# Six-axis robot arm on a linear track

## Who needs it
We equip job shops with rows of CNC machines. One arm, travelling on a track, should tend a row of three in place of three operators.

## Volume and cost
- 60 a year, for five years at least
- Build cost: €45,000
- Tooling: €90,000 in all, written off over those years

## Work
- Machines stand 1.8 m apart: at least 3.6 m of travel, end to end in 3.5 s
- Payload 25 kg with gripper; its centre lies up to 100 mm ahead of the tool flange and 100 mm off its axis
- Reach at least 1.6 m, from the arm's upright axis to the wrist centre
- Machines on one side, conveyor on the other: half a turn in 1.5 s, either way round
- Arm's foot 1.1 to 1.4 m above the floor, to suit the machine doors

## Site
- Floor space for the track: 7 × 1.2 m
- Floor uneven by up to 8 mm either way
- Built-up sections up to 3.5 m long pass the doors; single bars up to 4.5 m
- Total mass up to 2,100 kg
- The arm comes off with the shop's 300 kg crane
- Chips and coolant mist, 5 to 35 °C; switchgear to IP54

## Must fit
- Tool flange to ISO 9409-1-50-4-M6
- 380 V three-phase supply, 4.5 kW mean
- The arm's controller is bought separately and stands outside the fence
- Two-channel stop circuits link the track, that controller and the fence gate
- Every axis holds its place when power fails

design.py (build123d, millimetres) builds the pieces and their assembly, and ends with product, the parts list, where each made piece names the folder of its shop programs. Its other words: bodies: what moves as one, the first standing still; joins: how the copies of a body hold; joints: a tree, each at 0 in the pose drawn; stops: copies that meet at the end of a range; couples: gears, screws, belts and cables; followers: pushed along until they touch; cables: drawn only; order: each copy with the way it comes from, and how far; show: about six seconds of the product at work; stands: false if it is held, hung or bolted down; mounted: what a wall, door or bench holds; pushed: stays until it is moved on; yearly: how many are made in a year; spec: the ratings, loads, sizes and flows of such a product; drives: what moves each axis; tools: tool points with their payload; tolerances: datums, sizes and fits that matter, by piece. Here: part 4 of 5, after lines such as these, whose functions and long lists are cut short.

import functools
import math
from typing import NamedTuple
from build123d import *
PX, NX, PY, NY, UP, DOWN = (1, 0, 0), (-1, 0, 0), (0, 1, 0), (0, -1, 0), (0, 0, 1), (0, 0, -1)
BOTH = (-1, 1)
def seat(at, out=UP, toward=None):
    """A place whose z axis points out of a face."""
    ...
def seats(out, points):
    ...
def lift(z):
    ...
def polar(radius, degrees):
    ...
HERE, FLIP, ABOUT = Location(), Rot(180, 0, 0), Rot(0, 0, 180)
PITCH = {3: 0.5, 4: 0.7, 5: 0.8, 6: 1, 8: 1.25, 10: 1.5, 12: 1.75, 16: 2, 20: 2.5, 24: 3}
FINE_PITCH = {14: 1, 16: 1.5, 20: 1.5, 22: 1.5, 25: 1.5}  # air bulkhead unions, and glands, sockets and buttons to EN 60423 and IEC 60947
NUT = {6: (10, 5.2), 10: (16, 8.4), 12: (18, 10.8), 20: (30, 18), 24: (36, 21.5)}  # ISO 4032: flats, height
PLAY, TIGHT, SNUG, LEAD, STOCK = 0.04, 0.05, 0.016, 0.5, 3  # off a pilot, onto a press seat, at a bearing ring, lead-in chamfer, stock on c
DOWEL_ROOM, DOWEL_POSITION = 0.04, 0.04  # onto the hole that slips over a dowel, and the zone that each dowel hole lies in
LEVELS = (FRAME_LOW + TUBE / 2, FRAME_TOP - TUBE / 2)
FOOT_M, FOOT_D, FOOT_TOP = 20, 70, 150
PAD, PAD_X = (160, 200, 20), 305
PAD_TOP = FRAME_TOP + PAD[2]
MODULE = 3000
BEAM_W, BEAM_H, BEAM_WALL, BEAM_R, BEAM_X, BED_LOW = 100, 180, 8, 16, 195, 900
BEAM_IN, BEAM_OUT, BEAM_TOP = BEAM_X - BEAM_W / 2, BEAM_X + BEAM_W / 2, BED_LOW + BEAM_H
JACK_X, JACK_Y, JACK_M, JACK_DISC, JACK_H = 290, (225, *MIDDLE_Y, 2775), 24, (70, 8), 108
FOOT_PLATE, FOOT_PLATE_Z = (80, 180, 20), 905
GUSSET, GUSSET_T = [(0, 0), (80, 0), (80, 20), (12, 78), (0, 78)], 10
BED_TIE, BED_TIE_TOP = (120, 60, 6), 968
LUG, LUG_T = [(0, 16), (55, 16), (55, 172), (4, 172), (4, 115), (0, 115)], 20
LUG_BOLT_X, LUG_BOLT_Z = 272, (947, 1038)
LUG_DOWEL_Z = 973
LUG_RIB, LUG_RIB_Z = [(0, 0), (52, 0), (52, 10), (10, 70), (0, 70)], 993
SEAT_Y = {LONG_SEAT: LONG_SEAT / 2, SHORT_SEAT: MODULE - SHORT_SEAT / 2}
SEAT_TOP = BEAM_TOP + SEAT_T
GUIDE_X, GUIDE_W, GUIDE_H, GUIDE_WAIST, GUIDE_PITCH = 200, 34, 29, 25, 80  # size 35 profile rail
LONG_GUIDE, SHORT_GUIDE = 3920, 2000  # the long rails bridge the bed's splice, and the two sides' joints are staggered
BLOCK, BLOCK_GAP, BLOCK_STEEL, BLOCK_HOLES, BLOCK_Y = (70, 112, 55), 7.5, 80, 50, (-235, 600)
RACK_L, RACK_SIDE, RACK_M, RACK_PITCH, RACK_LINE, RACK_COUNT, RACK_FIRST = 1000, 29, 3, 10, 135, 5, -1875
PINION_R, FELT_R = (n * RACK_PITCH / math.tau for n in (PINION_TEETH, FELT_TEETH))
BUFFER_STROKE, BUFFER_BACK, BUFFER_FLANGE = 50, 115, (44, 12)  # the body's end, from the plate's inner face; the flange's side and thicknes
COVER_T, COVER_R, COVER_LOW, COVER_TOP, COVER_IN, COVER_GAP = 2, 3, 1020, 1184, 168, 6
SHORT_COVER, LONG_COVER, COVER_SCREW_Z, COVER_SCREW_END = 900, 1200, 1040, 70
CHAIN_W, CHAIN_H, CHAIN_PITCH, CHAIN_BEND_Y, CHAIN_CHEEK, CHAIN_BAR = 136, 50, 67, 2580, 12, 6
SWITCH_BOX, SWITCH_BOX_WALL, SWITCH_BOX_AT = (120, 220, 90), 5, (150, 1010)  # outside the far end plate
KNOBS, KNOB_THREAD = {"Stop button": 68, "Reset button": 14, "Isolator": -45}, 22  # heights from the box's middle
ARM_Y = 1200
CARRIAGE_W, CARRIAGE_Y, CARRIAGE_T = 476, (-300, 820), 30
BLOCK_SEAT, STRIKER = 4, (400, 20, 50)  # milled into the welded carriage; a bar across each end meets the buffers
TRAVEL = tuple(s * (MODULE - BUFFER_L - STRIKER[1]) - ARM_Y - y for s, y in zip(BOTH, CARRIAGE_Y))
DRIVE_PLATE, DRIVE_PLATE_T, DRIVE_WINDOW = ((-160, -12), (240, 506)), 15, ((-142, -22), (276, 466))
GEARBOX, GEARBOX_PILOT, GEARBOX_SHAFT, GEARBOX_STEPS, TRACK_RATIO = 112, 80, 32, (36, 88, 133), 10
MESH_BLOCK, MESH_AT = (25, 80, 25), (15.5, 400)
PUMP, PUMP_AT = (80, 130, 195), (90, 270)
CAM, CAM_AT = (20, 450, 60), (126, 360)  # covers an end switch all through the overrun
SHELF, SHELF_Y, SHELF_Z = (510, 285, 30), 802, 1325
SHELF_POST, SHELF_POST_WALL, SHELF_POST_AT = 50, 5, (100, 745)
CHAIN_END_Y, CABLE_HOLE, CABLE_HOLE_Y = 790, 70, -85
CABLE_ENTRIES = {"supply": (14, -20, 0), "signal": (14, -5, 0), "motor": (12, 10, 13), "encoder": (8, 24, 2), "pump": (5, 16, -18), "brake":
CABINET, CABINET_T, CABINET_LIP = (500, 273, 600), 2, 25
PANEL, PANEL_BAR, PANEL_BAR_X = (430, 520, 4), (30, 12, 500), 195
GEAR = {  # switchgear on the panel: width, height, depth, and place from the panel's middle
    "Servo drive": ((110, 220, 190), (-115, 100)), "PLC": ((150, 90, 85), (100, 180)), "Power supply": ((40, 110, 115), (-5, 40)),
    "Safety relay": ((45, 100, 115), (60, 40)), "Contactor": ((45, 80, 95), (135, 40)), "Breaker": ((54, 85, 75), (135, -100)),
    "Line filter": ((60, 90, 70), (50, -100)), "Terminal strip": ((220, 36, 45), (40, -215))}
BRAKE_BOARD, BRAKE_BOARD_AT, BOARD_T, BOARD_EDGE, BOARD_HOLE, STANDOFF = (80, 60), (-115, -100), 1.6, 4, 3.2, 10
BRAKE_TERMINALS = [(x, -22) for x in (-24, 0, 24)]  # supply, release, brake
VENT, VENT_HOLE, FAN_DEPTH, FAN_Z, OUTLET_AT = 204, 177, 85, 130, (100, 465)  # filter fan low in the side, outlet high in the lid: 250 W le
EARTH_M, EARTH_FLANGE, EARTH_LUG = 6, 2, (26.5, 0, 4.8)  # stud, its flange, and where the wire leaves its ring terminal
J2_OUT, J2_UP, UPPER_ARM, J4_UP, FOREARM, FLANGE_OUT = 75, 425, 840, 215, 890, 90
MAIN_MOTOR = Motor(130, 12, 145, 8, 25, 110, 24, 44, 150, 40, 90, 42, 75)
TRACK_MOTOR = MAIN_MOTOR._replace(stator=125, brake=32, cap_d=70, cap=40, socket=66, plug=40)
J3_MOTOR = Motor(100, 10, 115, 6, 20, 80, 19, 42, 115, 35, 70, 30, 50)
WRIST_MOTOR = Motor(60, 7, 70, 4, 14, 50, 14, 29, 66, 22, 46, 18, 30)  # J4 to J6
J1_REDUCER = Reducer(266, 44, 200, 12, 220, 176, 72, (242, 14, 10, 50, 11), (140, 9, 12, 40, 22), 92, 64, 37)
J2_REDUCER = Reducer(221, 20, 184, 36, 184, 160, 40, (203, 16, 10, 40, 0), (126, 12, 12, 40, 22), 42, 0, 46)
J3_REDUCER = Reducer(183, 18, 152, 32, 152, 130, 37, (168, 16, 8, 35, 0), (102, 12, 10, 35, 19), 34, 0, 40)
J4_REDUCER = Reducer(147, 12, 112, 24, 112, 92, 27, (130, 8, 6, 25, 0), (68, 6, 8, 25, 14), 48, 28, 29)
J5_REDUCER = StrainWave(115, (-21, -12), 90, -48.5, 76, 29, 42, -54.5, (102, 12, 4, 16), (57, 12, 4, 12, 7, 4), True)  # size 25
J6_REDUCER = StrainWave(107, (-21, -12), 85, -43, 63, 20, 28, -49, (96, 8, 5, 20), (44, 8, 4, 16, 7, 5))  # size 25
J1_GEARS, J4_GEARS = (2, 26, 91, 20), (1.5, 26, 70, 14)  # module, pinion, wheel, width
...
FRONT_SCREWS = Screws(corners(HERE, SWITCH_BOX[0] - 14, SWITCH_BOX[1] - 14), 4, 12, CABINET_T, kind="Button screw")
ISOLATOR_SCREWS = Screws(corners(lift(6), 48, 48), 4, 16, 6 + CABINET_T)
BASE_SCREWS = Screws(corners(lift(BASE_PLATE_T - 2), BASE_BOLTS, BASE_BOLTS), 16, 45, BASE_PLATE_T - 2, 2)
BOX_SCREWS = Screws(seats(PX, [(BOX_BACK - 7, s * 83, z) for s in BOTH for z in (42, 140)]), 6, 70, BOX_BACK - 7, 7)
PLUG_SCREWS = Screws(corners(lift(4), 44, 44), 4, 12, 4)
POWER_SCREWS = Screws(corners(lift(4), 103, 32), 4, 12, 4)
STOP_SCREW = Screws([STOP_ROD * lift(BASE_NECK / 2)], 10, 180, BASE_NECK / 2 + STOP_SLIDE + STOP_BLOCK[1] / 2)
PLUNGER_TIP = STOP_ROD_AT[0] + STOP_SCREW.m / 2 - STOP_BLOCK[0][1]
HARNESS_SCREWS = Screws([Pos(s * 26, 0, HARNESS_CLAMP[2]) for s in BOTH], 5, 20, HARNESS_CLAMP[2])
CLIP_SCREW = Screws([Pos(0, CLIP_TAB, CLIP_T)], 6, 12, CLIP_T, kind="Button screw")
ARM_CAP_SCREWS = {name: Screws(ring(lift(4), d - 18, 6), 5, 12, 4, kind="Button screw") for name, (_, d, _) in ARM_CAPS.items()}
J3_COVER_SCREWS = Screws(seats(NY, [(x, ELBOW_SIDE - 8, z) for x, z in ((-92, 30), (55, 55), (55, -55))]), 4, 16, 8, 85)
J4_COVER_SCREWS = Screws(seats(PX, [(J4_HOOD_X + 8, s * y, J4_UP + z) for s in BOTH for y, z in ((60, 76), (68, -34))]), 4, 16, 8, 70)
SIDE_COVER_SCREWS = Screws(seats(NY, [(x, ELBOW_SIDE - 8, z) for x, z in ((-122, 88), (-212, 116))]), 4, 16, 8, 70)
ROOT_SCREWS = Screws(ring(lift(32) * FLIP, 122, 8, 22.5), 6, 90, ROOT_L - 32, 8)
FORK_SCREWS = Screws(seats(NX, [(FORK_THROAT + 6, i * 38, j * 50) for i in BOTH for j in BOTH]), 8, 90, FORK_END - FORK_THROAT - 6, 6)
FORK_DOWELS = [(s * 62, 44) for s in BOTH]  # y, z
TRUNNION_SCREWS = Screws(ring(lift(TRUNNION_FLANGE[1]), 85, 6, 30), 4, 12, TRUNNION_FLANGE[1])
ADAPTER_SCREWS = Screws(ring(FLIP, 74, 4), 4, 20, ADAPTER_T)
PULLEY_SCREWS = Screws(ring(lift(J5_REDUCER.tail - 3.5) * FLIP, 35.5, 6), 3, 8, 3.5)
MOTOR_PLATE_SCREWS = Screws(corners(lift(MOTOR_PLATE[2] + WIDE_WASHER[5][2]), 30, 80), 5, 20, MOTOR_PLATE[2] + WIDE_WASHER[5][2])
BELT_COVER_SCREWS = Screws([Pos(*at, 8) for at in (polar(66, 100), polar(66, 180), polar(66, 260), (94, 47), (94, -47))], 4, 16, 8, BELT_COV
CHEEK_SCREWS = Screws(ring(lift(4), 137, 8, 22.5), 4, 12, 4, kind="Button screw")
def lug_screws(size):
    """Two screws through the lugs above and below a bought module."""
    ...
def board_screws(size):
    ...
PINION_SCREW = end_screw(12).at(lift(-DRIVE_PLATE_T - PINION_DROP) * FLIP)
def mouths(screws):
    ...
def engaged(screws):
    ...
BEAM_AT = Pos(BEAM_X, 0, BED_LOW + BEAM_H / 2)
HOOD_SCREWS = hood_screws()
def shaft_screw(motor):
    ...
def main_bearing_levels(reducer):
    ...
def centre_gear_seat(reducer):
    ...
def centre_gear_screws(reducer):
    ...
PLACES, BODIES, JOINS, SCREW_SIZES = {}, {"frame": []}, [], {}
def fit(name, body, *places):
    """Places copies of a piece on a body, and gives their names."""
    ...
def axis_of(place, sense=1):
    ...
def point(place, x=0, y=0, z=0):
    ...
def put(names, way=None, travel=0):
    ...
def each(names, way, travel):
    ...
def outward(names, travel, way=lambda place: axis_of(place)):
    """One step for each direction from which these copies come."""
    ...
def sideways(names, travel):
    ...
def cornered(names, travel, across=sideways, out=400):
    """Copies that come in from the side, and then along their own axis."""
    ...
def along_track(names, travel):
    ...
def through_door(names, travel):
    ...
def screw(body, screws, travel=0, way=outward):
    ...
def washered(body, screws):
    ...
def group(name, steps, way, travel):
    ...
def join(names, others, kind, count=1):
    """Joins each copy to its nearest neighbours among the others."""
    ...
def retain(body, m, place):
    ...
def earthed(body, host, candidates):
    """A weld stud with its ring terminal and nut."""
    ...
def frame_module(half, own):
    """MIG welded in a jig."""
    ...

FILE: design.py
def bed_module(sense, beams, jacks):
    """MIG welded in a jig and stress relieved. Its seats are then milled; set in line by their datum ribs, the two modules are dowelled together."""
    upright, (long, short) = seat((BEAM_OUT, 0, 0), NY), (Pos(0, sense * y, SEAT_TOP) for y in SEAT_Y.values())
    pair = fit("Beam", "frame", *[b * BEAM_AT for b in beams])
    ties = join(fit("Bed tie", "frame", *[Pos(0, sense * y, BED_TIE_TOP - BED_TIE[1] / 2) for y in JACK_Y]), pair, "weld", 2)
    end, turn = ("Near", Pos(2 * GUIDE_X, 0) * ABOUT) if sense < 0 else ("Far", HERE)
    strips = (join(fit("Long rack seat", "frame", long) + fit(f"{end} rack seat", "frame", short), pair[:1], "weld")
              + join(fit("Long guide seat", "frame", long * turn) + fit("Short guide seat", "frame", short * turn), pair[1:], "weld"))
    plates = join(fit("Jack plate", "frame", *[j * Pos(BEAM_OUT, 0, FOOT_PLATE_Z) for j in jacks]), pair, "weld")
    gussets = fit("Gusset", "frame", *[j * Pos(0, s * (FOOT_PLATE[1] + GUSSET_T) / 2, FOOT_PLATE_Z) * upright for j in jacks for s in BOTH])
    lugs = join(fit("Lug", "frame", *[b * Pos(0, s * (MODULE - LUG_T) / 2, BED_LOW) * upright for b in beams for s in BOTH]), pair, "weld")
    ribs = fit("Lug rib", "frame", *[b * Pos(BEAM_OUT, s * (MODULE / 2 - LUG_T), LUG_RIB_Z) * turn for b in beams for s, turn in zip(BOTH, (HERE, FLIP))])
    join(gussets + ribs, pair, "weld"), join(gussets, plates, "weld"), join(ribs, lugs, "weld")
    nuts, last = [j * Pos(JACK_X, 0, FOOT_PLATE_Z + FOOT_PLATE[2]) for j in jacks], []
    if sense < 0:
        dowels = fit("Dowel 12x30", "frame", *seats(PY, [(i * LUG_BOLT_X, -15, LUG_DOWEL_Z) for i in BOTH]))
        last = [put(join(dowels, lugs, "press"), PY, 30), *earthed("frame", "Bed tie", ties)]
    return [put(pair[:1]), put(ties, PX, 30), put(pair[1:], PX, 30), *each(strips, UP, 30), *sideways(plates + lugs, 30), *sideways(gussets + ribs, 100),
            put(fit("Levelling jack", "frame", *[j * Pos(JACK_X, 0, PAD_TOP) for j in jacks]), DOWN, 90), put(fit(f"Nut M{JACK_M}", "frame", *nuts), UP, 200),
            put(fit("Dome nut", "frame", *[n * lift(NUT[JACK_M][1]) for n in nuts]), UP, 200), *last]


def bolted(screws, way=outward):
    return screw("frame", screws, way=way) + way(fit(f"Nut M{screws.m}", "frame", *[s * FLIP for s in mouths(screws)]), 30)


def servo(name, body, rotor_body, place):
    return fit(f"{name} stator", body, place) + fit(f"{name} rotor", rotor_body, place) + fit(f"{name} brake", body, place) + fit(f"{name} encoder", body, place)


def track_steps():
    steps, splice = [], SPLICE_BOLTS.at(*map(lift, LEVELS))
    for k, (name, half) in enumerate(zip(("near", "far"), HALVES)):
        steps += group(f"{name} frame", frame_module(half, slice(8 * k, 8 * k + 8)), UP, 900)
        if not k:
            steps.append(put(fit("Splice spacer", "frame", *map(lift, LEVELS)), PY, 60))
    steps += outward(fit("Washer M12", "frame", *[s * FLIP for s in splice.seats], *mouths(splice)), 30, lambda place: axis_of(place, -1))
    steps += bolted(splice) + sideways(fit("Anchor bracket", "frame", *ANCHORS), 50) + washered("frame", BRACKET_BOLTS.at(*ANCHORS))
    for k, name in enumerate(("near", "far")):
        steps += group(f"{name} bed", bed_module(BOTH[k], BEAMS[2 * k:2 * k + 2], JACKS[8 * k:8 * k + 8]), UP, 300)
    steps[-1] = {"put": ["@far bed"], "path": [[0, 20, 0], [0, 0, 300]]}
    clamps, joint, ties = [j * Pos(PAD_X, 0, PAD_TOP) for j in JACKS], LUG_BOLTS.at(lift(BED_LOW)), [Pos(0, y, BED_TIE_TOP) for y in (-JACK_Y[0], *JACK_Y)]
    steps += bolted(joint, cornered) + sideways(fit("Jack clamp", "frame", *clamps), 180) + screw("frame", CLAMP_SCREWS.at(*clamps))
    for name, length in (("Long profile rail", LONG_GUIDE), ("Short profile rail", SHORT_GUIDE)):
        steps += [put(fit(name, "frame", *GUIDES[length]), UP, 50), *screw("frame", GUIDE_SCREWS[length].at(*GUIDES[length]))]
    racks = fit("Rack", "frame", *RACKS)  # each is set to the last with a gauge rack, and then its dowel holes are reamed
    dowels = join(fit("Dowel 8x40", "frame", *[rack * p * lift(RACK_SIDE - 40) for rack in RACKS for p in RACK_DOWELS]), racks, "press")
    steps += [*each(racks, UP, 50), *screw("frame", RACK_SCREWS.at(*RACKS)), put(dowels, UP, 50)]
    steps += [put(fit("Limit switch", "frame", *SWITCHES), NX, 60), *screw("frame", SWITCH_SCREWS.at(*SWITCHES))]
    return steps + [put(fit("Chain trough", "frame", lift(BED_TIE_TOP)) + fit("Supply box", "frame", ties[0]), UP, 200), *screw("frame", TROUGH_SCREWS.at(*ties))]


def clinched(sheet, screws):
    nuts = fit("Clinch nut", "carriage", *[p * lift(-CABINET_T) * FLIP for p in mouths(screws)])
    return outward(join(nuts, sheet, "press"), 10)


def cabinet_steps():
    on, panel, lid, fan = "carriage", SHELF_TOP * PANEL_FACE, SHELF_TOP * DOOR_FACE, SHELF_TOP * FAN_FACE
    shell, floor, cover = fit("Cabinet shell", on, SHELF_TOP), fit("Cabinet floor", on, SHELF_TOP), fit("Cabinet lid", on, lid)
    roof, rim, outlet = fit("Cabinet roof", on, SHELF_TOP * lift(CABINET[2] - CABINET_T)), lid * lift(-DOOR_SCREWS.grip), lid * Pos(*OUTLET_AT)
    lips = join(join(fit("Cabinet lip", on, *[rim * Pos(0, z) for z in (CABINET_T, CABINET[2] - CABINET_LIP)]), shell, "weld"), floor + roof, "weld")
    box = [put(shell), *clinched(shell, DOOR_SCREWS.at(lid)), *clinched(shell, VENT_SCREWS.at(fan)),
           put(join(fit("Panel bar", on, *[panel * Pos(i * PANEL_BAR_X, 0, -PANEL[2]) for i in BOTH]), shell, "weld"), PY, 300),
           put(join(floor, shell, "weld"), DOWN, 20), *earthed(on, "Cabinet floor", floor), put(join(roof, shell, "weld"), UP, 20), put(lips, PY, 20)]
    board = panel * Pos(*BRAKE_BOARD_AT, STANDOFF)
    wired = [put(fit("Mounting panel", on, panel)), put([fit(name, on, panel * Pos(*at))[0] for name, (_, at) in GEAR.items()], PY, 30),
             *screw(on, lug_screws(BATTERY)._replace(seats=[s for size, at in GEAR.values() for s in lug_screws(size).at(panel * Pos(*at)).seats]), 200),
             put(fit("Standoff", on, *[s * lift(-STANDOFF) for s in mouths(board_screws(BRAKE_BOARD).at(board))]), PY, 200), put(fit("Brake board", on, board), PY, 200),
             *screw(on, board_screws(BRAKE_BOARD).at(board), 200)]
    vented = [put(cover), *earthed(on, "Cabinet lid", cover), *clinched(cover, VENT_SCREWS.at(outlet)), put(fit("Outlet filter", on, outlet), PY, 40), *screw(on, VENT_SCREWS.at(outlet))]
    return (group("cabinet", box, UP, 50) + screw(on, CABINET_SCREWS.at(SHELF_TOP), 60, through_door) + group("panel", wired, PY, 300) + screw(on, PANEL_SCREWS.at(panel), 300)
            + [put(fit("Filter fan", on, fan), PX, 100), *screw(on, VENT_SCREWS.at(fan)), put(join(fit("Lid gasket", on, rim), shell, "glue"), PY, 20)]
            + group("lid", vented, PY, 60) + screw(on, DOOR_SCREWS.at(lid)))


def switch_box_steps():
    on, front = "frame", STATION * STATION_FRONT
    stop, reset, isolator = (front * Pos(0, z) for z in KNOBS.values())
    box = [put(fit("Switch box", on, STATION)), *outward(fit("Cable gland", on, *[STATION * p for p in GLANDS]) + fit("Stop socket", on, *[STATION * p for p in STOP_SOCKETS]), 20)]
    knobs = [put(fit("Switch plate", on, front)), put(fit("Stop button", on, stop) + fit("Reset button", on, reset) + fit("Isolator knob", on, isolator), PY, 60),
             put(fit("Stop contacts", on, stop) + fit("Reset contacts", on, reset) + fit("Isolator", on, isolator), NY, 60), *screw(on, ISOLATOR_SCREWS.at(isolator))]
    return group("switch box", box, PY, 60) + screw(on, SWITCH_BOX_SCREWS.at(STATION), 110) + group("switch plate", knobs, PY, 60) + screw(on, FRONT_SCREWS.at(front))


def carriage_steps():
    on, drive, felt = "carriage", DECK * DRIVE, DECK * FELT
    blocks = fit("Runner block", on, *[DECK * b * lift(-BLOCK[2]) for b in BLOCKS])
    plate = fit("Carriage plate", on, DECK)
    riser = join(fit("Riser", on, DECK), plate, "weld")
    top = join(fit("Arm seat", on, ARM), riser, "weld")  # the carriage is stress relieved, and then its seats are milled
    strikers = join(fit("Striker", on, *[DECK * Pos(0, y + s * STRIKER[1] / 2) for s, y in zip(BOTH, CARRIAGE_Y)]), plate, "weld")
    vane, pinion = DECK * Pos(*CAM_AT, -CARRIAGE_T), drive * lift(-DRIVE_PLATE_T - PINION_DROP)
    slide = [put(plate), put(riser + strikers, UP, 60), put(top, UP, 20), put(join(fit("Dowel 12x30", on, *[ARM * Pos(*p, -18) for p in BASE_DOWELS]), top, "press"), UP, 30),
             put(fit("Switch vane", on, vane), DOWN, 20), *screw(on, CAM_SCREWS.at(vane))]
    gearbox = fit("Gearbox case", on, drive) + fit("Gearbox output", "track pinion", drive) + fit("Gearbox input", "track rotor", drive * ABOUT)
    motor = servo("Track motor", on, "track rotor", drive * GEARBOX_TOP)
    unit = [put(fit("Drive plate", on, DECK)), put(gearbox, UP, 120), *screw(on, GEARBOX_SCREWS.at(drive), 120), put(fit("Track pinion", "track pinion", pinion), DOWN, 60),
            *retain("track pinion", 12, pinion * FLIP), put(fit("Felt pinion axle", on, felt) + fit("Felt pinion", "felt pinion", felt * lift(-PINION_DROP)), DOWN, 120),
            put(motor, UP, 60), *screw(on, TRACK_MOTOR.screws.at(drive * GEARBOX_TOP), 220)]
    mesh, pump = DECK * Pos(*MESH_AT), DECK * Pos(*PUMP_AT)
    return [put(blocks[::2], PY, 2150), put(blocks[1::2], PY, 1300), *group("slide", slide, UP, 100), *screw(on, BLOCK_SCREWS.at(*BLOCKS).at(DECK)),
            {"group": "drive", "steps": unit}, {"put": ["@drive"], "path": [[8, 0, 0], [0, 0, 220]]}, *screw(on, DRIVE_PLATE_SCREWS.at(DECK)),
            put(fit("Mesh block", on, mesh) + fit("Lubrication pump", on, pump), UP, 50), *screw(on, MESH_BLOCK_SCREWS.at(mesh)), *screw(on, PUMP_SCREWS.at(pump)),
            *group("mesh screw", [*screw(on, MESH_SCREW.at(mesh)), put(fit("Nut M10", on, *mouths(MESH_SCREW.at(mesh))), NX, 60)], PX, 65),
            put(fit("Chain run", "frame", CHAIN_AT) + fit("Chain loop", on, CHAIN_AT), PY, MODULE), *screw("frame", CHAIN_FOOT_SCREWS.at(Pos(0, JACK_Y[0], BED_TIE_TOP))),
            put(fit("Shelf post", on, *[DECK * Pos(i * SHELF_POST_AT[0], SHELF_POST_AT[1]) for i in BOTH]), UP, 200), put(fit("Shelf", on, SHELF_TOP), UP, 50),
            *screw(on, SHELF_SCREWS.at(SHELF_TOP)), *screw(on, CHAIN_HEAD_SCREWS.at(SHELF_TOP)),
            put(join(fit("Cable grommet", on, SHELF_TOP * Pos(0, CABLE_HOLE_Y)), ["Shelf-1"], "press"), UP, 50), *cabinet_steps()]


def closing_steps():
    steps = []
    for name, plate, end in zip(("near end", "far end"), ("End plate", "Far end plate"), ENDS):
        buffers, rests, out = [end * b for b in BUFFERS], [end * b for b in COVER_BLOCKS], END_BOLTS.at(end).seats[0]
        parts = [put(fit(plate, "frame", end)), put(fit("End buffer", "frame", *buffers) + fit("Cover block", "frame", *rests), axis_of(out, -1), BUFFER_BACK + 15),
                 *screw("frame", BUFFER_SCREWS.at(*buffers)), *screw("frame", COVER_BLOCK_SCREWS.at(*rests))]
        steps += group(name, parts, axis_of(out), 80) + bolted(END_BOLTS.at(end), cornered)
    for name, length, way in (("Short cover", SHORT_COVER, cornered), ("Long cover", LONG_COVER, sideways)):
        places = [b * c for b in BEAMS for c in COVERS[length]]
        steps += [*way(fit(name, "frame", *places), 120), *screw("frame", COVER_SCREWS[length].at(*places))]
    return steps


def reducer_unit(name, reducer, place, case_body, carrier_body, input_body, turn=0):
    return (fit(f"{name} reducer case", case_body, place) + fit(f"{name} reducer carrier", carrier_body, place) + fit(f"{name} reducer input", input_body, place * Rot(0, 0, turn))
            + fit(f"{name} main bearing", case_body, *[place * lift(z) for z in main_bearing_levels(reducer)]))


def o_ring(body, round_, place):
    return put(fit(f"O-ring {round_ + 1}x{O_RING}", body, place), axis_of(place), 300)


def grease_fittings(body, place):
    ports = [place * port for port in GREASE_PORTS[body]]
    return outward(fit("Grease nipple", body, *ports[:2]) + fit("Grease plug", body, *ports[2:]), 30)


def harness_clamp(body, place):
    return [put(fit("Harness clamp", body, place), axis_of(place), 15), *screw(body, HARNESS_SCREWS.at(place))]


def hollow_joint(name, reducer, place, gears, motor_name, motor, drive, case_body, carrier_body):
    """A hollow reducer with its centre gear, and the motor beside the axis with its pinion."""
    wheel, rotor, turn = f"{name} gear", f"{name} rotor", 180 / gears[2]
    spun_place, tip = place * Rot(0, 0, turn), drive * lift(motor.reach)
    geared = [put(reducer_unit(name, reducer, place, case_body, carrier_body, wheel, turn)), put(fit(wheel, wheel, spun_place * centre_gear_seat(reducer)), axis_of(place, -1), 20),
              *screw(wheel, centre_gear_screws(reducer).at(spun_place))]
    pinioned = [put(servo(motor_name, case_body, rotor, drive)), put(fit(f"{name} pinion", rotor, tip * FLIP), axis_of(drive), 50), *retain(rotor, shaft_screw(motor).m, tip)]
    return [o_ring(case_body, reducer.pilot, place), *group(f"{name} reducer", geared, axis_of(place), 80), *screw(case_body, reducer.case_screws.at(place)),
            o_ring(case_body, motor.pilot, drive * FLIP), *group(f"{name} motor", pinioned, axis_of(drive, -1), 300), *screw(case_body, motor.screws.at(drive), 300)]


def solid_joint(name, reducer, place, motor_name, motor, drive, case_body, carrier_body):
    """A reducer with the motor on its axis."""
    unit, drives = reducer_unit(name, reducer, place, case_body, carrier_body, f"{name} rotor"), servo(motor_name, case_body, f"{name} rotor", drive)
    return [o_ring(case_body, reducer.pilot, place), put(unit, PY, 70), *screw(case_body, reducer.case_screws.at(place)),
            o_ring(case_body, motor.pilot, drive * FLIP), put(drives, NY, 260), *screw(case_body, motor.screws.at(drive), 260)]


def wave_unit(name, place, case_body, output_body, input_body):
    return fit(f"{name} reducer case", case_body, place) + fit(f"{name} reducer output", output_body, place) + fit(f"{name} reducer input", input_body, place)

def wrist_steps():
    """Both reducers are closed units and the belt runs dry; the covers and the fork's end close on liquid gasket."""
    tilt, roll, face, trunnion, side, j5, j6 = (WRIST * p for p in (J5_UNIT, J6_UNIT, BELT_FACE, TRUNNION, NEAR_CHEEK * lift(FORK_SIDE), J5_DRIVE, J6_DRIVE))
    fork, housing, race = fit("Fork", "forearm", WRIST), fit("Wrist housing", "wrist", WRIST), WRIST * NEAR_CHEEK * lift(HOUSING_SIDE - TILT_BEARING[2])
    # The inner ring finds its place on the trunnion as that slides in, and retaining compound keeps it there.
    rings = join(fit("Tilt bearing outer ring", "wrist", race), housing, "press") + fit("Tilt bearing inner ring", "forearm", race)
    steps = [put(fork), put(join(fit("Dowel 6x18", "forearm", *[WRIST * seat((FORK_END - 10, *p), PX) for p in FORK_DOWELS]), fork, "press"), PX, 20), put(housing, NX, 180),
             put(wave_unit("J5", tilt, "forearm", "wrist", "J5 input"), PY, 50), *screw("forearm", J5_REDUCER.case_screws.at(tilt), 50), *screw("wrist", J5_REDUCER.output_screws.at(tilt), 160),
             put(rings, NY, 50), put(join(fit("Trunnion", "forearm", trunnion), rings[1:], "glue"), NY, 50), *screw("forearm", TRUNNION_SCREWS.at(trunnion), 40)]
    unit = wave_unit("J6", roll, "wrist", "flange", "J6 rotor")
    drive = [put(unit), put(fit("Motor adapter", "wrist", j6), PX, 20), *screw("wrist", ADAPTER_SCREWS.at(j6)), o_ring("wrist", WRIST_MOTOR.pilot, j6 * FLIP),
             put(servo("Wrist motor", "wrist", "J6 rotor", j6), PX, 40), *screw("wrist", WRIST_MOTOR.screws.at(j6), 120)]
    steps += [*group("J6 drive", drive, NX, 180), *screw("wrist", J6_REDUCER.case_screws.at(roll)), put(join(fit("Dowel 4x12", "flange", roll * FLANGE_DOWEL * lift(-6)), unit[1:2], "press"), NX, 20),
              put(fit("Tool flange", "flange", roll), NX, 20), *screw("flange", J6_REDUCER.output_screws.at(roll))]
    drive = [put(fit("Motor plate", "forearm", j5)), put(servo("Wrist motor", "forearm", "J5 rotor", j5), NY, 40), *screw("forearm", WRIST_MOTOR.screws.at(j5), 120),
             put(fit("Motor pulley", "J5 rotor", j5), PY, 30), *retain("J5 rotor", shaft_screw(WRIST_MOTOR).m, j5 * lift(WRIST_MOTOR.reach))]
    steps += [*group("J5 drive", drive, PY, 120), *washered("forearm", MOTOR_PLATE_SCREWS.at(j5)),
              put(fit("Timing belt", "forearm", face), PY, 20), put(fit("Reducer pulley", "J5 input", face), PY, 20), *screw("J5 input", PULLEY_SCREWS.at(tilt))]
    return steps + [put(fit("Belt cover", "forearm", face), PY, 50), *screw("forearm", BELT_COVER_SCREWS.at(face)), put(fit("Cheek cover", "forearm", side), NY, 20), *screw("forearm", CHEEK_SCREWS.at(side))]


def elbow_steps():
    on = "elbow"
    casting = fit("Elbow", on, ELBOW)
    return [put(casting), put(join(fit("Dowel 20x60", on, ELBOW * J3_PIN * lift(-J3_PIN_SEAT)), casting, "press"), PY, 50),
            *solid_joint("J3", J3_REDUCER, ELBOW * J3_UNIT, "J3 motor", J3_MOTOR, ELBOW * J3_DRIVE, on, "upper arm"),
            put(join(fit("J4 seal", on, ELBOW * seat((J4_MOTOR_X - J4_SEAL[2], 0, J4_UP), PX)), casting, "press"), PX, 80),
            *hollow_joint("J4", J4_REDUCER, ELBOW * J4_UNIT, J4_GEARS, "Wrist motor", WRIST_MOTOR, ELBOW * J4_DRIVE, on, "forearm"),
            *outward(fit("Tool socket", on, ELBOW * seat(TOOL_SOCKET_AT, NX)) + fit("Air fitting", on, *[ELBOW * s for s in seats(NX, AIR_FITTINGS)]), 30),
            *grease_fittings(on, ELBOW)]


def arm_steps():
    base, turret = fit("Base", "carriage", ARM), fit("Turret", "turret", ARM)
    waist = [put(turret), put(join(fit("J1 seal", "turret", ARM * lift(GEAR_ROOM[1])), turret, "press"), DOWN, 80), *grease_fittings("turret", ARM),
             put(join(fit("Stop pin", "turret", ARM * STOP_BOSS), turret, "press"), DOWN, 60), *harness_clamp("turret", ARM * HARNESS_HOLES["turret"]),
             put(fit("Harness clip", "turret", ARM * LOOP_CLIP), axis_of(LOOP_CLIP), 15), *screw("turret", CLIP_SCREW.at(ARM * LOOP_CLIP)),
             *hollow_joint("J1", J1_REDUCER, ARM * J1_UNIT, J1_GEARS, "Main motor", MAIN_MOTOR, ARM * J1_DRIVE, "turret", "carriage")]
    steps = [put(base), put(fit("Stop block", "J1 stop", ARM), UP, 40), *screw("carriage", STOP_SCREW.at(ARM)), put(fit("Spring plunger", "J1 stop", ARM * PLUNGER), PX, 30),
             o_ring("carriage", J1_REDUCER.sleeve, ARM * J1_UNIT * lift(J1_REDUCER.face) * FLIP), *group("waist", waist, UP, 30),
             *screw("carriage", J1_REDUCER.carrier_screws.at(ARM * J1_UNIT), 180),
             put(join(fit("J1 tube", "carriage", ARM * J1_UNIT * lift(J1_REDUCER.face + J1_REDUCER.carrier_screws.grip) * FLIP), base, "press"), DOWN, 320)]
    battery, board, plug, power = (BOX * p for p in (BATTERY_SEAT, BATTERY_BOARD_SEAT, PLUG, POWER))
    box = [put(fit("Connector box", "carriage", BOX)), put(fit("Encoder battery", "carriage", battery) + fit("Battery board", "carriage", board), NX, 60),
           *screw("carriage", lug_screws(BATTERY).at(battery), 60), *screw("carriage", board_screws(BATTERY_BOARD).at(board), 60),
           put(fit("Base socket", "carriage", plug) + fit("Base plug", "carriage", plug), PX, 20), *screw("carriage", PLUG_SCREWS.at(plug)),
           put(fit("Power socket", "carriage", power) + fit("Power plug", "carriage", power), PY, 20), *screw("carriage", POWER_SCREWS.at(power)),
           put(fit("Air fitting", "carriage", *[BOX * s for s in AIR_SEATS]), PX, 20)]
    steps += group("connector box", box, PX, 20) + screw("carriage", BOX_SCREWS.at(BOX))
    steps += solid_joint("J2", J2_REDUCER, SHOULDER * J2_UNIT, "Main motor", MAIN_MOTOR, SHOULDER * J2_DRIVE, "turret", "upper arm")
    steps += [{"put": fit("Shoulder hood", "turret", ARM), "path": [[0, -25, 0], [0, 0, 320]]}, *screw("turret", HOOD_SCREWS.at(ARM))]
    arm = fit("Upper arm", "upper arm", SHOULDER)
    plugs = join(fit("Core plug", "upper arm", *[SHOULDER * seat((x, ARM_FACE, z), NY) for x, z in CORE_HOLES]), arm, "press")
    steps += group("upper arm unit", [put(arm), put(plugs + fit("Shoulder buffer", "upper arm", SHOULDER * seat((ARM_STOP[0], ARM_FACE, ARM_STOP[1]), NY)), NY, 20)], PY, 60)
    steps += screw("upper arm", J2_REDUCER.carrier_screws.at(SHOULDER * J2_UNIT), 120) + group("elbow unit", elbow_steps(), NY, 40) + screw("upper arm", J3_REDUCER.carrier_screws.at(ELBOW * J3_UNIT), 120)
    caps = {name: fit(name, "upper arm", SHOULDER * place) for name, place in ARM_CAP_SEATS.items()}
    steps += [*group("shoulder cap unit", [put(caps["Shoulder cap"]), *harness_clamp("upper arm", SHOULDER * HARNESS_HOLES["upper arm"])], PY, 40), put(caps["Elbow cap"], PY, 20)]
    for name, place in ARM_CAP_SEATS.items():
        steps += screw("upper arm", ARM_CAP_SCREWS[name].at(SHOULDER * place))
    at = WRIST * ROOT
    root = fit("Forearm root", "forearm", at)
    tube = [put(root), put(join(fit("J4 tube", "forearm", at * lift(J4_REDUCER.face + J4_REDUCER.carrier_screws.grip) * FLIP), root, "press"), NX, 190),
            put(fit("Forearm", "forearm", WRIST), NX, 20), *screw("forearm", ROOT_SCREWS.at(at)), o_ring("forearm", J4_REDUCER.sleeve, at * lift(J4_REDUCER.face) * FLIP)]
    steps += group("forearm unit", tube, NX, 110) + screw("forearm", J4_REDUCER.carrier_screws.at(at), 420)
    steps += group("wrist unit", wrist_steps(), NX, 200) + screw("forearm", FORK_SCREWS.at(WRIST), 300)
    for name, screws in (("J4 hood", J4_COVER_SCREWS), ("Elbow hood", J3_COVER_SCREWS), ("Harness cover", SIDE_COVER_SCREWS)):
        steps += [put(fit(name, "elbow", ELBOW), axis_of(screws.seats[0]), 90), *screw("elbow", screws.at(ELBOW))]
    return steps + harness_clamp("elbow", ELBOW * HARNESS_HOLES["elbow"]) + harness_clamp("upper arm", SHOULDER * ARM_CAP_SEATS["Elbow cap"] * lift(ARM_CAP_H))


# Each cable is drawn in and plugged before its cover goes on; the order lists no cables
ORDER = track_steps() + carriage_steps() + closing_steps() + switch_box_steps() + group("arm", arm_steps(), UP, 50) + screw("carriage", BASE_SCREWS.at(ARM), way=along_track)


# ---------------------------------------------------------------- pieces
WHITE, YELLOW, BLACK, BLUE, TEAL = "#ececee paint", "#d6cc0a paint", "#29292b paint", "#4f5aa8 paint", "#3aa8bc paint"
MADE = [
    ("mild steel S235", WHITE, "Corner post, Middle post, Top rail, Low rail, Frame tie, Splice tie, Splice sleeve, Splice spacer, Sole plate, Post cap, Anchor pad, Short anchor pad, Anchor bracket, Top pad, "
                               "Bed tie, Jack plate, Gusset, Lug, Lug rib, Cover block, Shelf post, Panel bar"),
    ("structural steel S355", WHITE, "Beam, Long guide seat, Short guide seat, Long rack seat, Near rack seat, Far rack seat"),
    ("mild steel S235", TEAL, "End plate, Far end plate"),
    ("mild steel S235", BLUE, "Carriage plate, Striker, Riser, Arm seat"),
    ("mild steel S235", "blackened steel", "Jack clamp, Drive plate, Mesh block, Switch vane"),
    ("steel DC01", WHITE, "Short cover, Long cover, Chain trough, Cabinet shell, Cabinet roof, Cabinet floor, Cabinet lip, Cabinet lid, Switch plate"),
    ("foam", "black rubber", "Lid gasket"),
    ("mild steel S235", "zinc steel", "Mounting panel"),
    ("cast iron", BLACK, "Base"),
    ("ductile iron", YELLOW, "Turret, Upper arm"),
    ("aluminium A356", YELLOW, "Elbow, Forearm"),
    ("aluminium A356", BLACK, "Connector box, Fork, Wrist housing"),
    ("aluminium 6061-T6", YELLOW, "Shoulder cap, Elbow cap, Forearm root"),
    ("aluminium 6061-T6", BLACK, "Cheek cover"),
    ("aluminium 6061-T6", "aluminium", "Trunnion, Motor adapter, Motor plate"),
    ("aluminium 6061-T6", WHITE, "Shelf"),
    ("ABS", YELLOW, "Shoulder hood"),
    ("PA12", YELLOW, "Elbow hood, J4 hood"),
    ("PA12", BLACK, "Harness cover, Belt cover"),
    ("case-hardening steel 16MnCr5", "steel", "J1 gear, J4 gear, J1 pinion, J4 pinion"),
    ("alloy steel 42CrMo4", "blackened steel", "Tool flange"),
    ("steel C45", "blackened steel", "J1 tube, J4 tube, Stop pin, Stop block"),
    ("FR4", "green plastic", "Brake board, Battery board")]
PIECES = {name: {"folder": name.lower().replace(" ", "_"), "material": material, "finish": finish} for material, finish, names in MADE for name in names.split(", ")}


def thread(m, z0, z1, male=True):
    return [{"male": male, "d": m, "pitch": PITCH[m], "from": [0, 0, z0], "to": [0, 0, z1]}]


def fine_thread(m, length, holes=None):
    return [{"male": not holes, "d": m, "pitch": FINE_PITCH[m], "from": point(p), "to": point(p, z=-length)} for p in holes or [HERE]]


def threads(*sets):
    return [{"male": False, "d": s.m, "pitch": PITCH[s.m], "from": point(p), "to": point(p, z=-engaged(s))} for s in sets for p in mouths(s)]


def buy(name, what, finish, grams, holes=None, material="steel"):
    PIECES[name] = {"bought": what, "material": material, "finish": finish, "grams": grams, **({"threads": holes} if holes else {})}


def buy_servo(name, motor, what, grams, paint="#1c1c20 paint", cap="#b01810 plastic"):
    buy(f"{name} stator", what, paint, 0.55 * grams)
    buy(f"{name} rotor", what, "bright steel", 0.26 * grams, threads(shaft_screw(motor)))
    buy(f"{name} brake", what, paint, 0.16 * grams)
    buy(f"{name} encoder", what, cap, 0.03 * grams, material="PBT-GF30")


def buy_reducer(name, reducer, what, grams):
    case, carrier, shaft = (0.5, 0.42, 0.05) if reducer.hollow else (0.41, 0.533, 0.027)
    buy(f"{name} reducer case", what, BLACK, case * grams)
    buy(f"{name} reducer carrier", what, "blackened steel", carrier * grams, threads(reducer.carrier_screws))
    buy(f"{name} reducer input", what, "bright steel", shaft * grams, reducer.hollow and threads(centre_gear_screws(reducer)))
    buy(f"{name} main bearing", what, "bright steel", 0.015 * grams, material="bearing steel")


def buy_strain_wave(name, unit, what, grams):
    buy(f"{name} reducer case", what, BLACK, 0.7 * grams, not unit.hollow and threads(ADAPTER_SCREWS.at(ADAPTER)))
    buy(f"{name} reducer output", what, "blackened steel", 0.2 * grams, threads(unit.output_screws), "bearing steel")
    buy(f"{name} reducer input", what, "bright steel", 0.1 * grams, unit.hollow and threads(PULLEY_SCREWS))


def buy_all():
    for name, screws in SCREW_SIZES.items():
        standard = {"Cap screw": "ISO4762", "Button screw": "ISO7380", "Hex bolt": "ISO4017"}[screws.kind]
        PIECES[name] = {"bought": f"{standard} M{screws.m}x{screws.length}", "finish": "zinc steel" if screws.kind == "Hex bolt" else "blackened steel"}
    PIECES.update({f"Nut M{m}": {"bought": f"ISO4032 M{m}", "finish": "blackened steel" if m == JACK_M else "zinc steel"} for m in NUT})
    PIECES["Clinch nut"] = {"bought": "CLINCH M4", "finish": "zinc steel"}
    PIECES.update({name: {"bought": name.replace("Dowel", "ISO2338")} for name in PLACES if name.startswith("Dowel")})
    for m, grams in ((5, 1.5), (10, 12), (12, 22)):
        buy(f"Washer M{m}", f"large washer ISO 7093 M{m}", "blackened steel", grams)
    buy("End washer M5", "extra large washer ISO 7094 M5", "blackened steel", 3.6)
    for name, size, grams in (("J1", J1_SEAL, 28), ("J4", J4_SEAL, 9)):
        buy(f"{name} seal", "rotary shaft seal {} x {} x {}, NBR".format(*size), "black rubber", grams, material="rubber NBR")
    PIECES.update({name: {"bought": f"{name}, NBR 70", "material": "rubber NBR", "finish": "black rubber"} for name in PLACES if name.startswith("O-ring")})
    for part, grams in (("outer", 54), ("inner", 29)):
        buy(f"Tilt bearing {part} ring", "sealed thin section ball bearing 6811, 8.8 kN, {} x {} x {}".format(*TILT_BEARING), "bright steel", grams, material="bearing steel")
    buy("Levelling foot", "levelling foot M20, steel base 70, 2000 kg", "zinc steel", 720, thread(FOOT_M, 40, FOOT_TOP))
    buy("Levelling jack", "machine levelling screw M24, steel base 70, 4000 kg", "blackened steel", 720, thread(JACK_M, 32, JACK_H))
    buy("Dome nut", "dome nut M24", "blackened steel", 200, thread(JACK_M, 0, 28, False))
    guide = f"profile rail and carriage 35, standard, matched rails {LONG_GUIDE} and {SHORT_GUIDE} long, 49.5 kN"
    buy("Long profile rail", guide, "ground steel", 24700, material="bearing steel")
    buy("Short profile rail", guide, "ground steel", 12600, material="bearing steel")
    buy("Runner block", guide, "ground steel", 1450, threads(BLOCK_SCREWS.at(lift(BLOCK[2]))), "bearing steel")
    rack_set = "helical rack and pinion set, module 3, hardened and ground: racks 29 x 29 x 1000, keyed pinion of 30 teeth, oiling pinion on its axle"
    buy("Rack", rack_set, "blackened steel", 5600)
    buy("Track pinion", rack_set, "ground steel", 1700)
    buy("Felt pinion", rack_set, "grey felt", 25, material="felt")
    buy("Felt pinion axle", rack_set, "zinc steel", 170, thread(10, 0, DRIVE_PLATE_T))
    buy("End buffer", "safety shock absorber M33 x 1.5, stroke 50, 620 J in an emergency stop, for 1.5 m/s, in its square flange 44", "blackened steel", 750)
    buy("Shoulder buffer", "stop buffer 50 x 25 for side loads: steel core 44 in a bonded polyurethane sleeve, stud M12 10.9", "black rubber", 320, thread(ARM_STOP_STUD[0], 0, -ARM_STOP_STUD[1]))
    buy("Chain run", "cable carrier 136 x 50, half enclosed, R150, with end brackets", "#aeb6dc plastic", 5800, material="PA6-GF30")
    buy("Chain loop", PIECES["Chain run"]["bought"], "#aeb6dc plastic", 2600, threads(CHAIN_HEAD_SCREWS.at(CHAIN_AT.inverse() * SHELF_TOP)), "PA6-GF30")
    buy("Limit switch", "fail-safe inductive limit switch, 24 V, two channels, normally closed, 5 mm range, M12 plug", "grey plastic", 120, material="PBT-GF30")
    buy("Supply box", "sealed junction box with terminals and glands, 400 V 32 A", "grey paint", 700, material="aluminium")
    buy("Lubrication pump", "electric lubrication pump 24 V 10 W, 0.4 litre", "grey plastic", 1200, material="PA6-GF30")
    for name, what, grams in (("Servo drive", "servo drive 400 V 3.5 kW, 24 A peak, with safe torque off and braking resistor", 3600), ("PLC", "PLC 24 V, 16 inputs, 12 outputs, fieldbus", 600),
                              ("Power supply", "power supply 24 V 5 A 120 W", 600), ("Safety relay", "configurable safety relay 24 V, six two-channel inputs, reset, four safe outputs with delay", 250), ("Contactor", "contactor 400 V 18 A, coil 24 V", 400),
                              ("Breaker", "three-pole circuit breaker 400 V 16 A", 350), ("Line filter", "three-phase line filter 400 V 16 A", 700), ("Terminal strip", "terminal strip with earth terminals, 32 A", 300)):
        buy(name, what, "grey plastic", grams, material="PC-ABS V0")
    buy("Encoder battery", "encoder back-up battery 6 V 2.5 Ah in its holder, with plug", "black plastic", 130, material="ABS")
    buy("Standoff", "hexagon standoff M3 x 10, male and female", "brass", 2, thread(3, 0, -5) + thread(3, STANDOFF, STANDOFF - 6, False), "brass")
    buy("Harness clip", "plastic-coated steel P-clip 30, band 15, for M6", "black plastic", 18)
    buy("Harness clamp", "split cable entry clamp with flange, for a sleeved harness of 28: its rubber insert grips each cable", "black plastic", 30, material="PA6-GF30")
    buy("Spring plunger", "sprung thrust pin in a steel set screw M6 x 20, stroke 2.3, 6 to 19 N, with locking patch", "blackened steel", 3, thread(6, PLUNGER_TIP + 20.8, PLUNGER_TIP + 0.8))
    buy("Cable grommet", "cable entry grommet 70, with a membrane that grips each cable, EPDM", "black rubber", 45, material="rubber EPDM")
    for name, head, contacts, colour in (("Stop", "emergency stop button 22 mm, 40 mm head, twist release", "two break contacts", "red"), ("Reset", "flush push button 22 mm", "one make contact", "blue")):
        buy(f"{name} button", head, f"{colour} plastic", 28, fine_thread(KNOB_THREAD, 13), "PA6")
        buy(f"{name} contacts", f"contact block on its fixing ring, {contacts}, 24 V 3 A", "grey plastic", 32, fine_thread(KNOB_THREAD, 13, [lift(-CABINET_T)]), "PA6")
    buy("Switch box", "die-cast enclosure 220 x 120 x 90 with rim seal and earth terminal, IP65, tapped by its seller", "grey paint", 1050,
        threads(FRONT_SCREWS.at(STATION_FRONT)) + fine_thread(25, SWITCH_BOX_WALL, GLANDS) + fine_thread(16, SWITCH_BOX_WALL, STOP_SOCKETS), "aluminium")
    buy("Cable gland", "screw-in nylon gland M25 x 1.5, short thread, grips a cable of 11 to 17, IP68", "black plastic", 20, fine_thread(25, 8), "PA6")
    buy("Stop socket", "circular connector M12 A, 12 pins, panel, front mount M16 x 1.5, 30 V, 1.5 A", "nickel", 20, fine_thread(16, 8), "brass")
    buy("Filter fan", "filter fan 204 x 204, 24 V 8 W, 105 m3/h free and 70 through its outlet filter, IP54", "light grey plastic", 700, material="ABS V0")
    buy("Outlet filter", "louvred outlet filter 204 x 204 with mat, IP54", "light grey plastic", 300, material="ABS V0")
    buy("Isolator", "three-pole isolator switch 400 V 32 A, four screws on 48 x 48", "black plastic", 170, threads(ISOLATOR_SCREWS), "PA6")
    buy("Isolator knob", "lockable knob on a plate 64 x 64", "red plastic", 36, material="PA6")
    buy("Earth stud", "earthing weld stud M6 x 16 with contact flange 13", "copper plated steel", 5, thread(EARTH_M, EARTH_FLANGE, 16), "mild steel S235")
    buy("Ring terminal", "insulated crimp lug for an M6 stud and 4 to 6 mm2", "tin", 2, material="copper")  # barrel and sleeve as one
    power = "keyed modular connector, size 16 B, 500 V: 6 poles of 40 A, 24 of 16 A and earth; bulkhead housing with cable grip frame, and hood"
    buy("Power socket", power, "dark grey paint", 330, material="aluminium")
    buy("Power plug", power, "dark grey paint", 480, material="aluminium")
    buy("Base socket", "keyed circular signal connector, shell 32, 52 poles of 7 A: flange socket with cable grip, and plug with bend guard", "dark grey paint", 220, material="zinc")
    buy("Base plug", PIECES["Base socket"]["bought"], "dark grey paint", 480, material="zinc")
    buy("Tool socket", "keyed tool socket M20 x 1.5, 12 poles, 24 V 2 A, with cap", "black plastic", 45, fine_thread(20, 11), "zinc")
    buy("Air fitting", "push-in air bulkhead union M14 x 1, hose 6 at both ends", "black plastic", 25, fine_thread(*AIR_THREAD), "brass")
    buy("Core plug", "cup core plug DIN 443, 56 mm", YELLOW, 30)
    buy("Grease nipple", "grease nipple M6", "zinc steel", 4, thread(6, 0, -5.5))
    buy("Grease plug", "screw plug M6 with sealing collar", "zinc steel", 4, thread(6, 0, -6))
    buy("Motor pulley", "timing pulley HTD 5M, 34 teeth, 9 mm belt, one flange, bore 14, keyway", "aluminium", 78, material="aluminium")
    buy("Reducer pulley", "timing pulley HTD 5M, 34 teeth, 9 mm belt, one flange, finished by its seller with recess 42 and six holes", "aluminium", 30, material="aluminium")
    buy("Timing belt", "timing belt HTD 5M, 9 wide, endless, 450 long, 90 teeth", "black rubber", 14, material="rubber CR")
    gearbox = "planetary gearbox 115, 10 to 1, 140 N m, peak 300 N m"
    buy("Gearbox case", gearbox, "#c4cae6 paint", 4800, threads(GEARBOX_SCREWS, TRACK_MOTOR.screws.at(GEARBOX_TOP)))
    buy("Gearbox output", gearbox, "bright steel", 2200, threads(PINION_SCREW))
    buy("Gearbox input", gearbox, "bright steel", 600)
    buy_servo("Track motor", TRACK_MOTOR, "AC servo motor 130 frame, 400 V 3.5 kW, 11.1 N m, 3000 rpm, with brake 16 N m and absolute encoder", 11000, WHITE, WHITE)
    buy_servo("Main motor", MAIN_MOTOR, "AC servo motor 130 frame, 2.7 kW, 12 N m, 4500 rpm top, with brake 18 N m and absolute encoder", 14000)
    buy_servo("J3 motor", J3_MOTOR, "AC servo motor 100 frame, 1.5 kW, 6.5 N m, 5000 rpm top, with brake 8 N m and absolute encoder", 7000)
    buy_servo("Wrist motor", WRIST_MOTOR, "AC servo motor 60 frame, 400 W, 1.27 N m, 6000 rpm top, with brake 1.5 N m and absolute encoder", 1500)
    buy_reducer("J1", J1_REDUCER, "hollow cycloidal reducer RV-100C class, 36.75 to 1, 980 N m, peak 2450 N m, tilting moment 2450 N m", 21000)
    buy_reducer("J2", J2_REDUCER, "cycloidal reducer RV-125N class, 121 to 1, 1225 N m, peak 3060 N m, tilting moment 3430 N m", 14000)
    buy_reducer("J3", J3_REDUCER, "cycloidal reducer RV-60N class, 102 to 1, 600 N m, peak 1500 N m, tilting moment 2000 N m", 8900)
    buy_reducer("J4", J4_REDUCER, "hollow cycloidal reducer RV-10C class, 27 to 1, 98 N m, peak 245 N m, tilting moment 686 N m", 4600)
    buy_strain_wave("J5", J5_REDUCER, "strain wave reducer, high-torque hollow unit 25, 80 to 1, 82 N m, peak 178 N m, tilting moment 258 N m, greased, 5600 rpm", 2050)
    buy_strain_wave("J6", J6_REDUCER, "strain wave reducer, high-torque sealed unit 25, 50 to 1, 51 N m, peak 127 N m, tilting moment 156 N m, oil filled, 7500 rpm", 1500)


buy_all()


# ---------------------------------------------------------------- motion
def hinge(name, on, moves, place, axis, limits=None):
    return {"name": name, "type": "hinge", "on": on, "moves": moves, "at": point(place), "axis": list(axis), **({"range": list(limits)} if limits else {})}


def spinner(body, on, place, axis):
    return hinge(body, on, body, place, axis)


def couple(follows, drive, ratio, follower, driver, unit=False):
    return {"follows": follows, "drive": drive, "ratio": ratio, "between": [follower, driver], **({"unit": True} if unit else {})}


# The arm's ranges are its controller's, which also keeps it clear of the cabinet and the bed; J1, J2 and J3 have hard stops just beyond them. It works in a fenced cell.
# The track's range is from buffer to buffer; the PLC keeps it to a working stroke of 4000, from -3480 to 520.
JOINTS = [
    {"name": "track", "type": "slide", "on": "frame", "moves": "carriage", "at": point(DECK * BLOCKS[0]), "axis": list(PY), "range": list(TRAVEL)},
    {"name": "J1 stop", "type": "slide", "on": "carriage", "moves": "J1 stop", "at": point(ARM * STOP_ROD), "axis": list(PY), "range": [-STOP_SLIDE, STOP_SLIDE],
     "holds_by": ["Spring plunger-1", f"{STOP_SCREW.name}-1"]},
    hinge("J1", "carriage", "turret", ARM * J1_UNIT, UP, (-185, 185)), hinge("J2", "turret", "upper arm", SHOULDER * J2_UNIT, NY, J2_RANGE),
    hinge("J3", "upper arm", "elbow", ELBOW * J3_UNIT, PY, (-90, 200)), hinge("J4", "elbow", "forearm", ELBOW * J4_UNIT, PX, (-200, 200)),
    hinge("J5", "forearm", "wrist", WRIST * J5_UNIT, PY, (-140, 140)), hinge("J6", "wrist", "flange", WRIST * J6_UNIT, PX, (-450, 450)),
    spinner("track pinion", "carriage", DECK * DRIVE, UP), spinner("track rotor", "carriage", DECK * DRIVE * GEARBOX_TOP, UP), spinner("felt pinion", "carriage", DECK * FELT * lift(-PINION_DROP), UP),
    spinner("J1 gear", "turret", ARM * J1_UNIT, UP), spinner("J1 rotor", "turret", ARM * J1_DRIVE, UP), spinner("J2 rotor", "turret", SHOULDER * J2_DRIVE, NY),
    spinner("J3 rotor", "elbow", ELBOW * J3_DRIVE, PY), spinner("J4 gear", "elbow", ELBOW * J4_UNIT, PX), spinner("J4 rotor", "elbow", ELBOW * J4_DRIVE, PX),
    spinner("J5 input", "forearm", WRIST * J5_UNIT * lift(J5_REDUCER.back), PY), spinner("J5 rotor", "forearm", WRIST * J5_DRIVE, PY), spinner("J6 rotor", "wrist", WRIST * J6_DRIVE, PX)]
COUPLES = [
    couple("track pinion", "track", math.degrees(1 / PINION_R), "Track pinion-1", "Rack-4"), couple("felt pinion", "track", math.degrees(1 / FELT_R), "Felt pinion-1", "Rack-4"),
    couple("track rotor", "track pinion", TRACK_RATIO, "Gearbox input-1", "Gearbox output-1", True),
    couple("J1 gear", "J1", RATIOS["J1"], "J1 reducer input-1", "J1 reducer carrier-1", True), couple("J1 rotor", "J1 gear", -J1_GEARS[2] / J1_GEARS[1], "J1 pinion-1", "J1 gear-1"),
    couple("J2 rotor", "J2", RATIOS["J2"], "J2 reducer input-1", "J2 reducer carrier-1", True), couple("J3 rotor", "J3", -RATIOS["J3"], "J3 reducer input-1", "J3 reducer carrier-1", True),
    couple("J4 gear", "J4", -RATIOS["J4"], "J4 reducer input-1", "J4 reducer carrier-1", True), couple("J4 rotor", "J4 gear", -J4_GEARS[2] / J4_GEARS[1], "J4 pinion-1", "J4 gear-1"),
    couple("J5 input", "J5", -RATIOS["J5"], "J5 reducer input-1", "J5 reducer output-1", True),
    {"follows": "J5 rotor", "drive": "J5 input", "between": ["Motor pulley-1", "Reducer pulley-1"], "belt": "Timing belt-1"},
    couple("J6 rotor", "J6", -RATIOS["J6"], "J6 reducer input-1", "J6 reducer output-1", True)]
# In work the controller keeps J2 under 2350 N m, which with the shoulder's offset is the tilting moment that J1's bearing is rated for.
# J2's peak comes only in an emergency stop, in which that bearing may take twice as much.
DRIVES = [{"joint": joint, "by": [f"{motor} motor stator-{k}", f"{motor} motor rotor-{k}"], "rated": rated, "peak": peak, "speed": speed, "brake": True}
          for joint, motor, k, rated, peak, speed in (("track", "Track", 1, 2200, 6000, 1500), ("J1", "Main", 1, 980, 2450, 210), ("J2", "Main", 2, 1225, 3060, 210), ("J3", "J3", 1, 560, 1500, 265),
                                                      ("J4", "Wrist", 1, 74, 220, 420), ("J5", "Wrist", 3, 65, 160, 420), ("J6", "Wrist", 2, 37, 95, 720))]
CLOSE_SIZES = {"Stop pin": [{"at": [(STOP_PIN + TIGHT) / 2, 0, -20], "size": "h6"}],
               "Trunnion": [{"at": [d / 2, 0, z], "size": "h6"} for d, z in ((TILT_BEARING[0] - PLAY, -16), (TRUNNION_PILOT - SNUG, -5))],
               "Tool flange": [{"at": [(J6_REDUCER.bore - SNUG) / 2, 0, -1.5], "size": "h6"}, {"at": [TOOL_PILOT / 2, 0, TOOL_FLANGE_T - 3], "size": "H7"},
                               {"at": point(FLANGE_DOWEL, z=3), "size": "H7", "position": DOWEL_POSITION}],
               **{name: [{"at": [FORK_END + 5 * s, *p], "size": "H7", "position": DOWEL_POSITION} for p in FORK_DOWELS] for name, s in zip(("Fork", "Forearm"), BOTH)},
               **{name: [{"at": [*p, 6 * s], "size": "H7", "position": DOWEL_POSITION} for p in BASE_DOWELS] for name, s in zip(("Arm seat", "Base"), BOTH)},
               **{name: [{"at": [(seal[0] + 2 + tight) / 2, 0, 6], "size": "h6"}] for name, seal, tight in (("J1 tube", J1_SEAL, J1_TIGHT), ("J4 tube", J4_SEAL, J4_TIGHT))}}
SHOW = [{"move": {"track": 150, "J1": -15, "J2": 50, "J3": 10, "J5": -50, "J6": 90}, "seconds": 1.3},
        {"move": {"track": 0, "J1": 10, "J2": 5, "J3": 5, "J5": -85, "J6": 0}, "seconds": 0.9},
        {"move": {"track": -2100, "J1": 175, "J2": 10, "J3": 0, "J4": 90, "J5": -30, "J6": -180}, "seconds": 2.4},
        {"move": {"track": -2300, "J1": 180, "J2": 45, "J3": 35, "J4": 180, "J5": -10, "J6": -270}, "seconds": 1.1},
        {"move": dict.fromkeys(("track", "J1", "J2", "J3", "J4", "J5", "J6"), 0), "seconds": 2.6}]


# ---------------------------------------------------------------- cables
def via(body, place, *points):
    """Points of a way, as (body, place, heading); without a heading, a cable takes that of its neighbours."""
    return [(body, Vector(point(place, *p)), None) for p in points]


def straight(body, place, *zs):
    """Along the axis of a clamp or a hole."""
    return [(body, Vector(point(place, z=z)), Plane(place).z_dir) for z in zs]


def bowed(start, through, end):
    """One smooth bow from clamp to clamp."""
    bow = Spline(*[at for _, at, _ in start[-1:] + through + end[:1]], tangents=(start[-1][2], end[0][2]), tangent_scalars=(1, 1))
    return start + [(body, at, bow.tangent_at(at)) for body, at, _ in through] + end


def headings(way):
    chords = [b - a for (_, a, _), (_, b, _) in zip(way, way[1:])]
    return [(u + v).normalized() if ahead is None else ahead for (_, _, ahead), u, v in zip(way, chords[:1] + chords, chords + chords[-1:])]


def beside(way, radius, degrees):
    """The way of one cable in a bundle."""
    side, out = Vector(PY), []
    for (body, at, given), ahead in zip(way, headings(way)):
        side = (side - ahead * side.dot(ahead)).normalized()
        u, v = polar(radius, degrees)
        out.append((body, at + side * u + ahead.cross(side) * v, given))
    return out


def cable(d, way, finish="black rubber"):
    return {"d": d, "finish": finish, "through": [[body, [round(v, 1) for v in at], [round(v, 3) for v in ahead]] for (body, at, _), ahead in zip(way, headings(way))]}


def through_chain(name, finish):
    """From the supply box round the chain's loop, and up to the terminal strip."""
    d, x, _ = CABLE_ENTRIES[name]
    low, high, hole = BED_TIE_TOP + COVER_T + CHAIN_H / 2, SHELF_Z - CHAIN_H / 2, ARM_Y + SHELF_Y + CABLE_HOLE_Y
    loop = [(x, CHAIN_BEND_Y + y, (low + high) / 2 + z) for y, z in (polar((high - low) / 2, a) for a in range(-90, 91, 45))]
    return cable(d, via("frame", HERE, (x, 50 - JACK_Y[0], low), (x, JACK_Y[0], low))
                 + via("carriage", HERE, *loop, (x, hole + 50, high), (x, hole + 14, high + 14), (x, hole, high + 48), (x, hole, high + 57), (x, hole, high + 72), (x, hole - 6, high + 122)), finish)

def terminal(name, end, along=0):
    """From a terminal on top of (1) or under (-1) a module in the cabinet, and forward."""
    (_, high, deep), (x, z) = GEAR[name]
    return via("carriage", SHELF_TOP * PANEL_FACE, *[(x + along, z + end * (high / 2 + up), 0.5 * deep + out) for up, out in ((0, 0), (16, 12), (22, 40), (18, 0.5 * deep + 20))])


def wire(start, end, finish, d=4):
    return cable(d, start + end[::-1], finish + " plastic")


def in_switch_box(finish, d, *points):
    return cable(d, via("frame", STATION, *points), finish + " plastic")


def along_bed(name, gland, x, finish):
    """From the switch box over the bed's ties, to each of which it is strapped, and round into the supply box's side."""
    low, side = BED_TIE_TOP + CABLE_ENTRIES[name][0] / 2, 65
    return cable(CABLE_ENTRIES[name][0], via("frame", STATION * gland, (0, 0, -8), (0, 0, 15), (0, 0, 40)) + via("frame", HERE, *[(x, y, low + 1) for y in (JACK_Y[3] - 70, *JACK_Y[2::-1])])
                 + via("frame", Pos(side, 60 - JACK_Y[0], low + 12), (x - side, 100, -4), *[(*polar(x - side, a), 0) for a in (0, -45, -90)]), finish)


def on_board(number):
    x, y = BRAKE_TERMINALS[number]
    return via("carriage", SHELF_TOP * PANEL_FACE * Pos(*BRAKE_BOARD_AT, STANDOFF + BOARD_T), (x, y, 0), (x, y, 40), (x + 25, y, 75))


def from_cabinet(name, inside, outside):
    """Down through the shelf, and forward under it."""
    d, x, y = CABLE_ENTRIES[name]
    return cable(d, inside + via("carriage", SHELF_TOP * Pos(x, CABLE_HOLE_Y + y), (0, 0, 16), (0, 0, 2), (0, 0, -30), (0, -13, -62 - y / 3), (0, -45, -75 - y / 2)) + outside, "grey rubber")


def earth_wire(body, host, rest):
    x, y, z = EARTH_LUG
    return cable(4, via(body, EARTH_STUDS[host], EARTH_LUG, (x + 15, y, z + 2)) + rest, "green plastic")


def to_j4_room(lane):
    return via("elbow", ELBOW * Pos(5 * lane, 4 * lane, -2 * lane), (-211, 35, 113), (-204, 7, 125), (-193, -4, 151))


def to_wrist(side):
    bend = [(u, 0, v) for u, v in (polar(33 + 4.5 * side, a) for a in (0, 45, 90))]
    return (to_j4_room(min(side, 0)) + via("elbow", ELBOW * Pos(J4_MOTOR_X + 3, 0, J4_UP - 33), *bend)
            + via("forearm", WRIST, (555, 0, 4.5 * side), (480, 8 * side, 14 * side), (330, 10 * side - 20, 8 * side), (FORK_END + 40, 16 * side - 30, 0)))


def from_power(along, across):
    return via("carriage", BOX * POWER, (along, across, -9), (0.9 * along, across - 4, -26))


WAIST_WAY = via("carriage", ARM, (172, 46, 84), (120, 24, 64), (58, 8, 54), (15, 0, 76), (0, 0, 120), (0, 0, 160)) + via("turret", ARM, (0, 0, TURRET_TOP + 4))
# The loop passes under the hub, where the upper arm never comes, and enters on J2's axis. It keeps its shape, and is laid untwisted at the middle of J2's range
SHOULDER_LOOP = bowed(straight("turret", ARM * HARNESS_HOLES["turret"], 0, HARNESS_CLAMP[2]),
                      via("turret", ARM, (148, 83, 285), (118, 106, 227), (70, 142, 208), (34, 180, 218), (11, 236, 232), (-21, 300, 227), (-56, 343, 244), (-89, 369, 293), (-103, 365, 346),
                          (-101, 335, 395), (-85, 283, 423)),
                      straight("upper arm", SHOULDER * HARNESS_HOLES["upper arm"], 0, HARNESS_CLAMP[2]))
# This loop turns with the elbow, and crosses the upper arm's plane in the sector that J3's range leaves free. It is laid untwisted at the middle of that range
ELBOW_LOOP = bowed(straight("upper arm", SHOULDER * ARM_CAP_SEATS["Elbow cap"] * lift(ARM_CAP_H), 0, HARNESS_CLAMP[2]),
                   via("elbow", ELBOW, (-9, 300, 5), (-35, 341, 19), (-76, 365, 42), (-122, 367, 67), (-164, 347, 90), (-197, 311, 108), (-219, 266, 120), (-232, 216, 127), (-237, 164, 129)),
                   straight("elbow", ELBOW * HARNESS_HOLES["elbow"] * FLIP, -HARNESS_CLAMP[2], 0))
ARM_WAY = (WAIST_WAY + via("turret", ARM, (10, -4, 350), (42, -8, 388), (86, 4, 401)) + straight("turret", ARM * SPOUT_MOUTH * seat((0, 0, 0), PY), 0)
           + straight("turret", ARM * HARNESS_HOLES["turret"], -SPOUT_FLANGE) + SHOULDER_LOOP
           + via("upper arm", SHOULDER, (1, 197, 8), (5, 188, 32), (15, 190, 75), (45, 184, 160), (75, 180, 300), (85, 180, 470), (70, 180, 630), (35, 182, 740))
           + via("upper arm", ELBOW, (10, 182, -44), (2, 195, -11), (0, 222, 0)) + ELBOW_LOOP
           + via("elbow", ELBOW * ENTRY_MOUTH, *[(ENTRY_BEND - u, 0, -v) for u, v in (polar(ENTRY_BEND, a) for a in (15, 30))]))
TILT_COIL = (via("forearm", WRIST, (160, -58, 0), (110, -74, 0), (72, -75, 2), (44, -82, 24), (14, -84, 48), (-26, -84, 40), (-40, -83, 6), (-18, -75, -10))  # slack for J5, under the cheek cover
             + via("wrist", WRIST, (4, -50, -2), (24, -39, 0), (50, -39, 0), (72, -WRIST_MOTOR.socket, 0)))
BUNDLE_R, WAIST_R = 9.1, 18.3
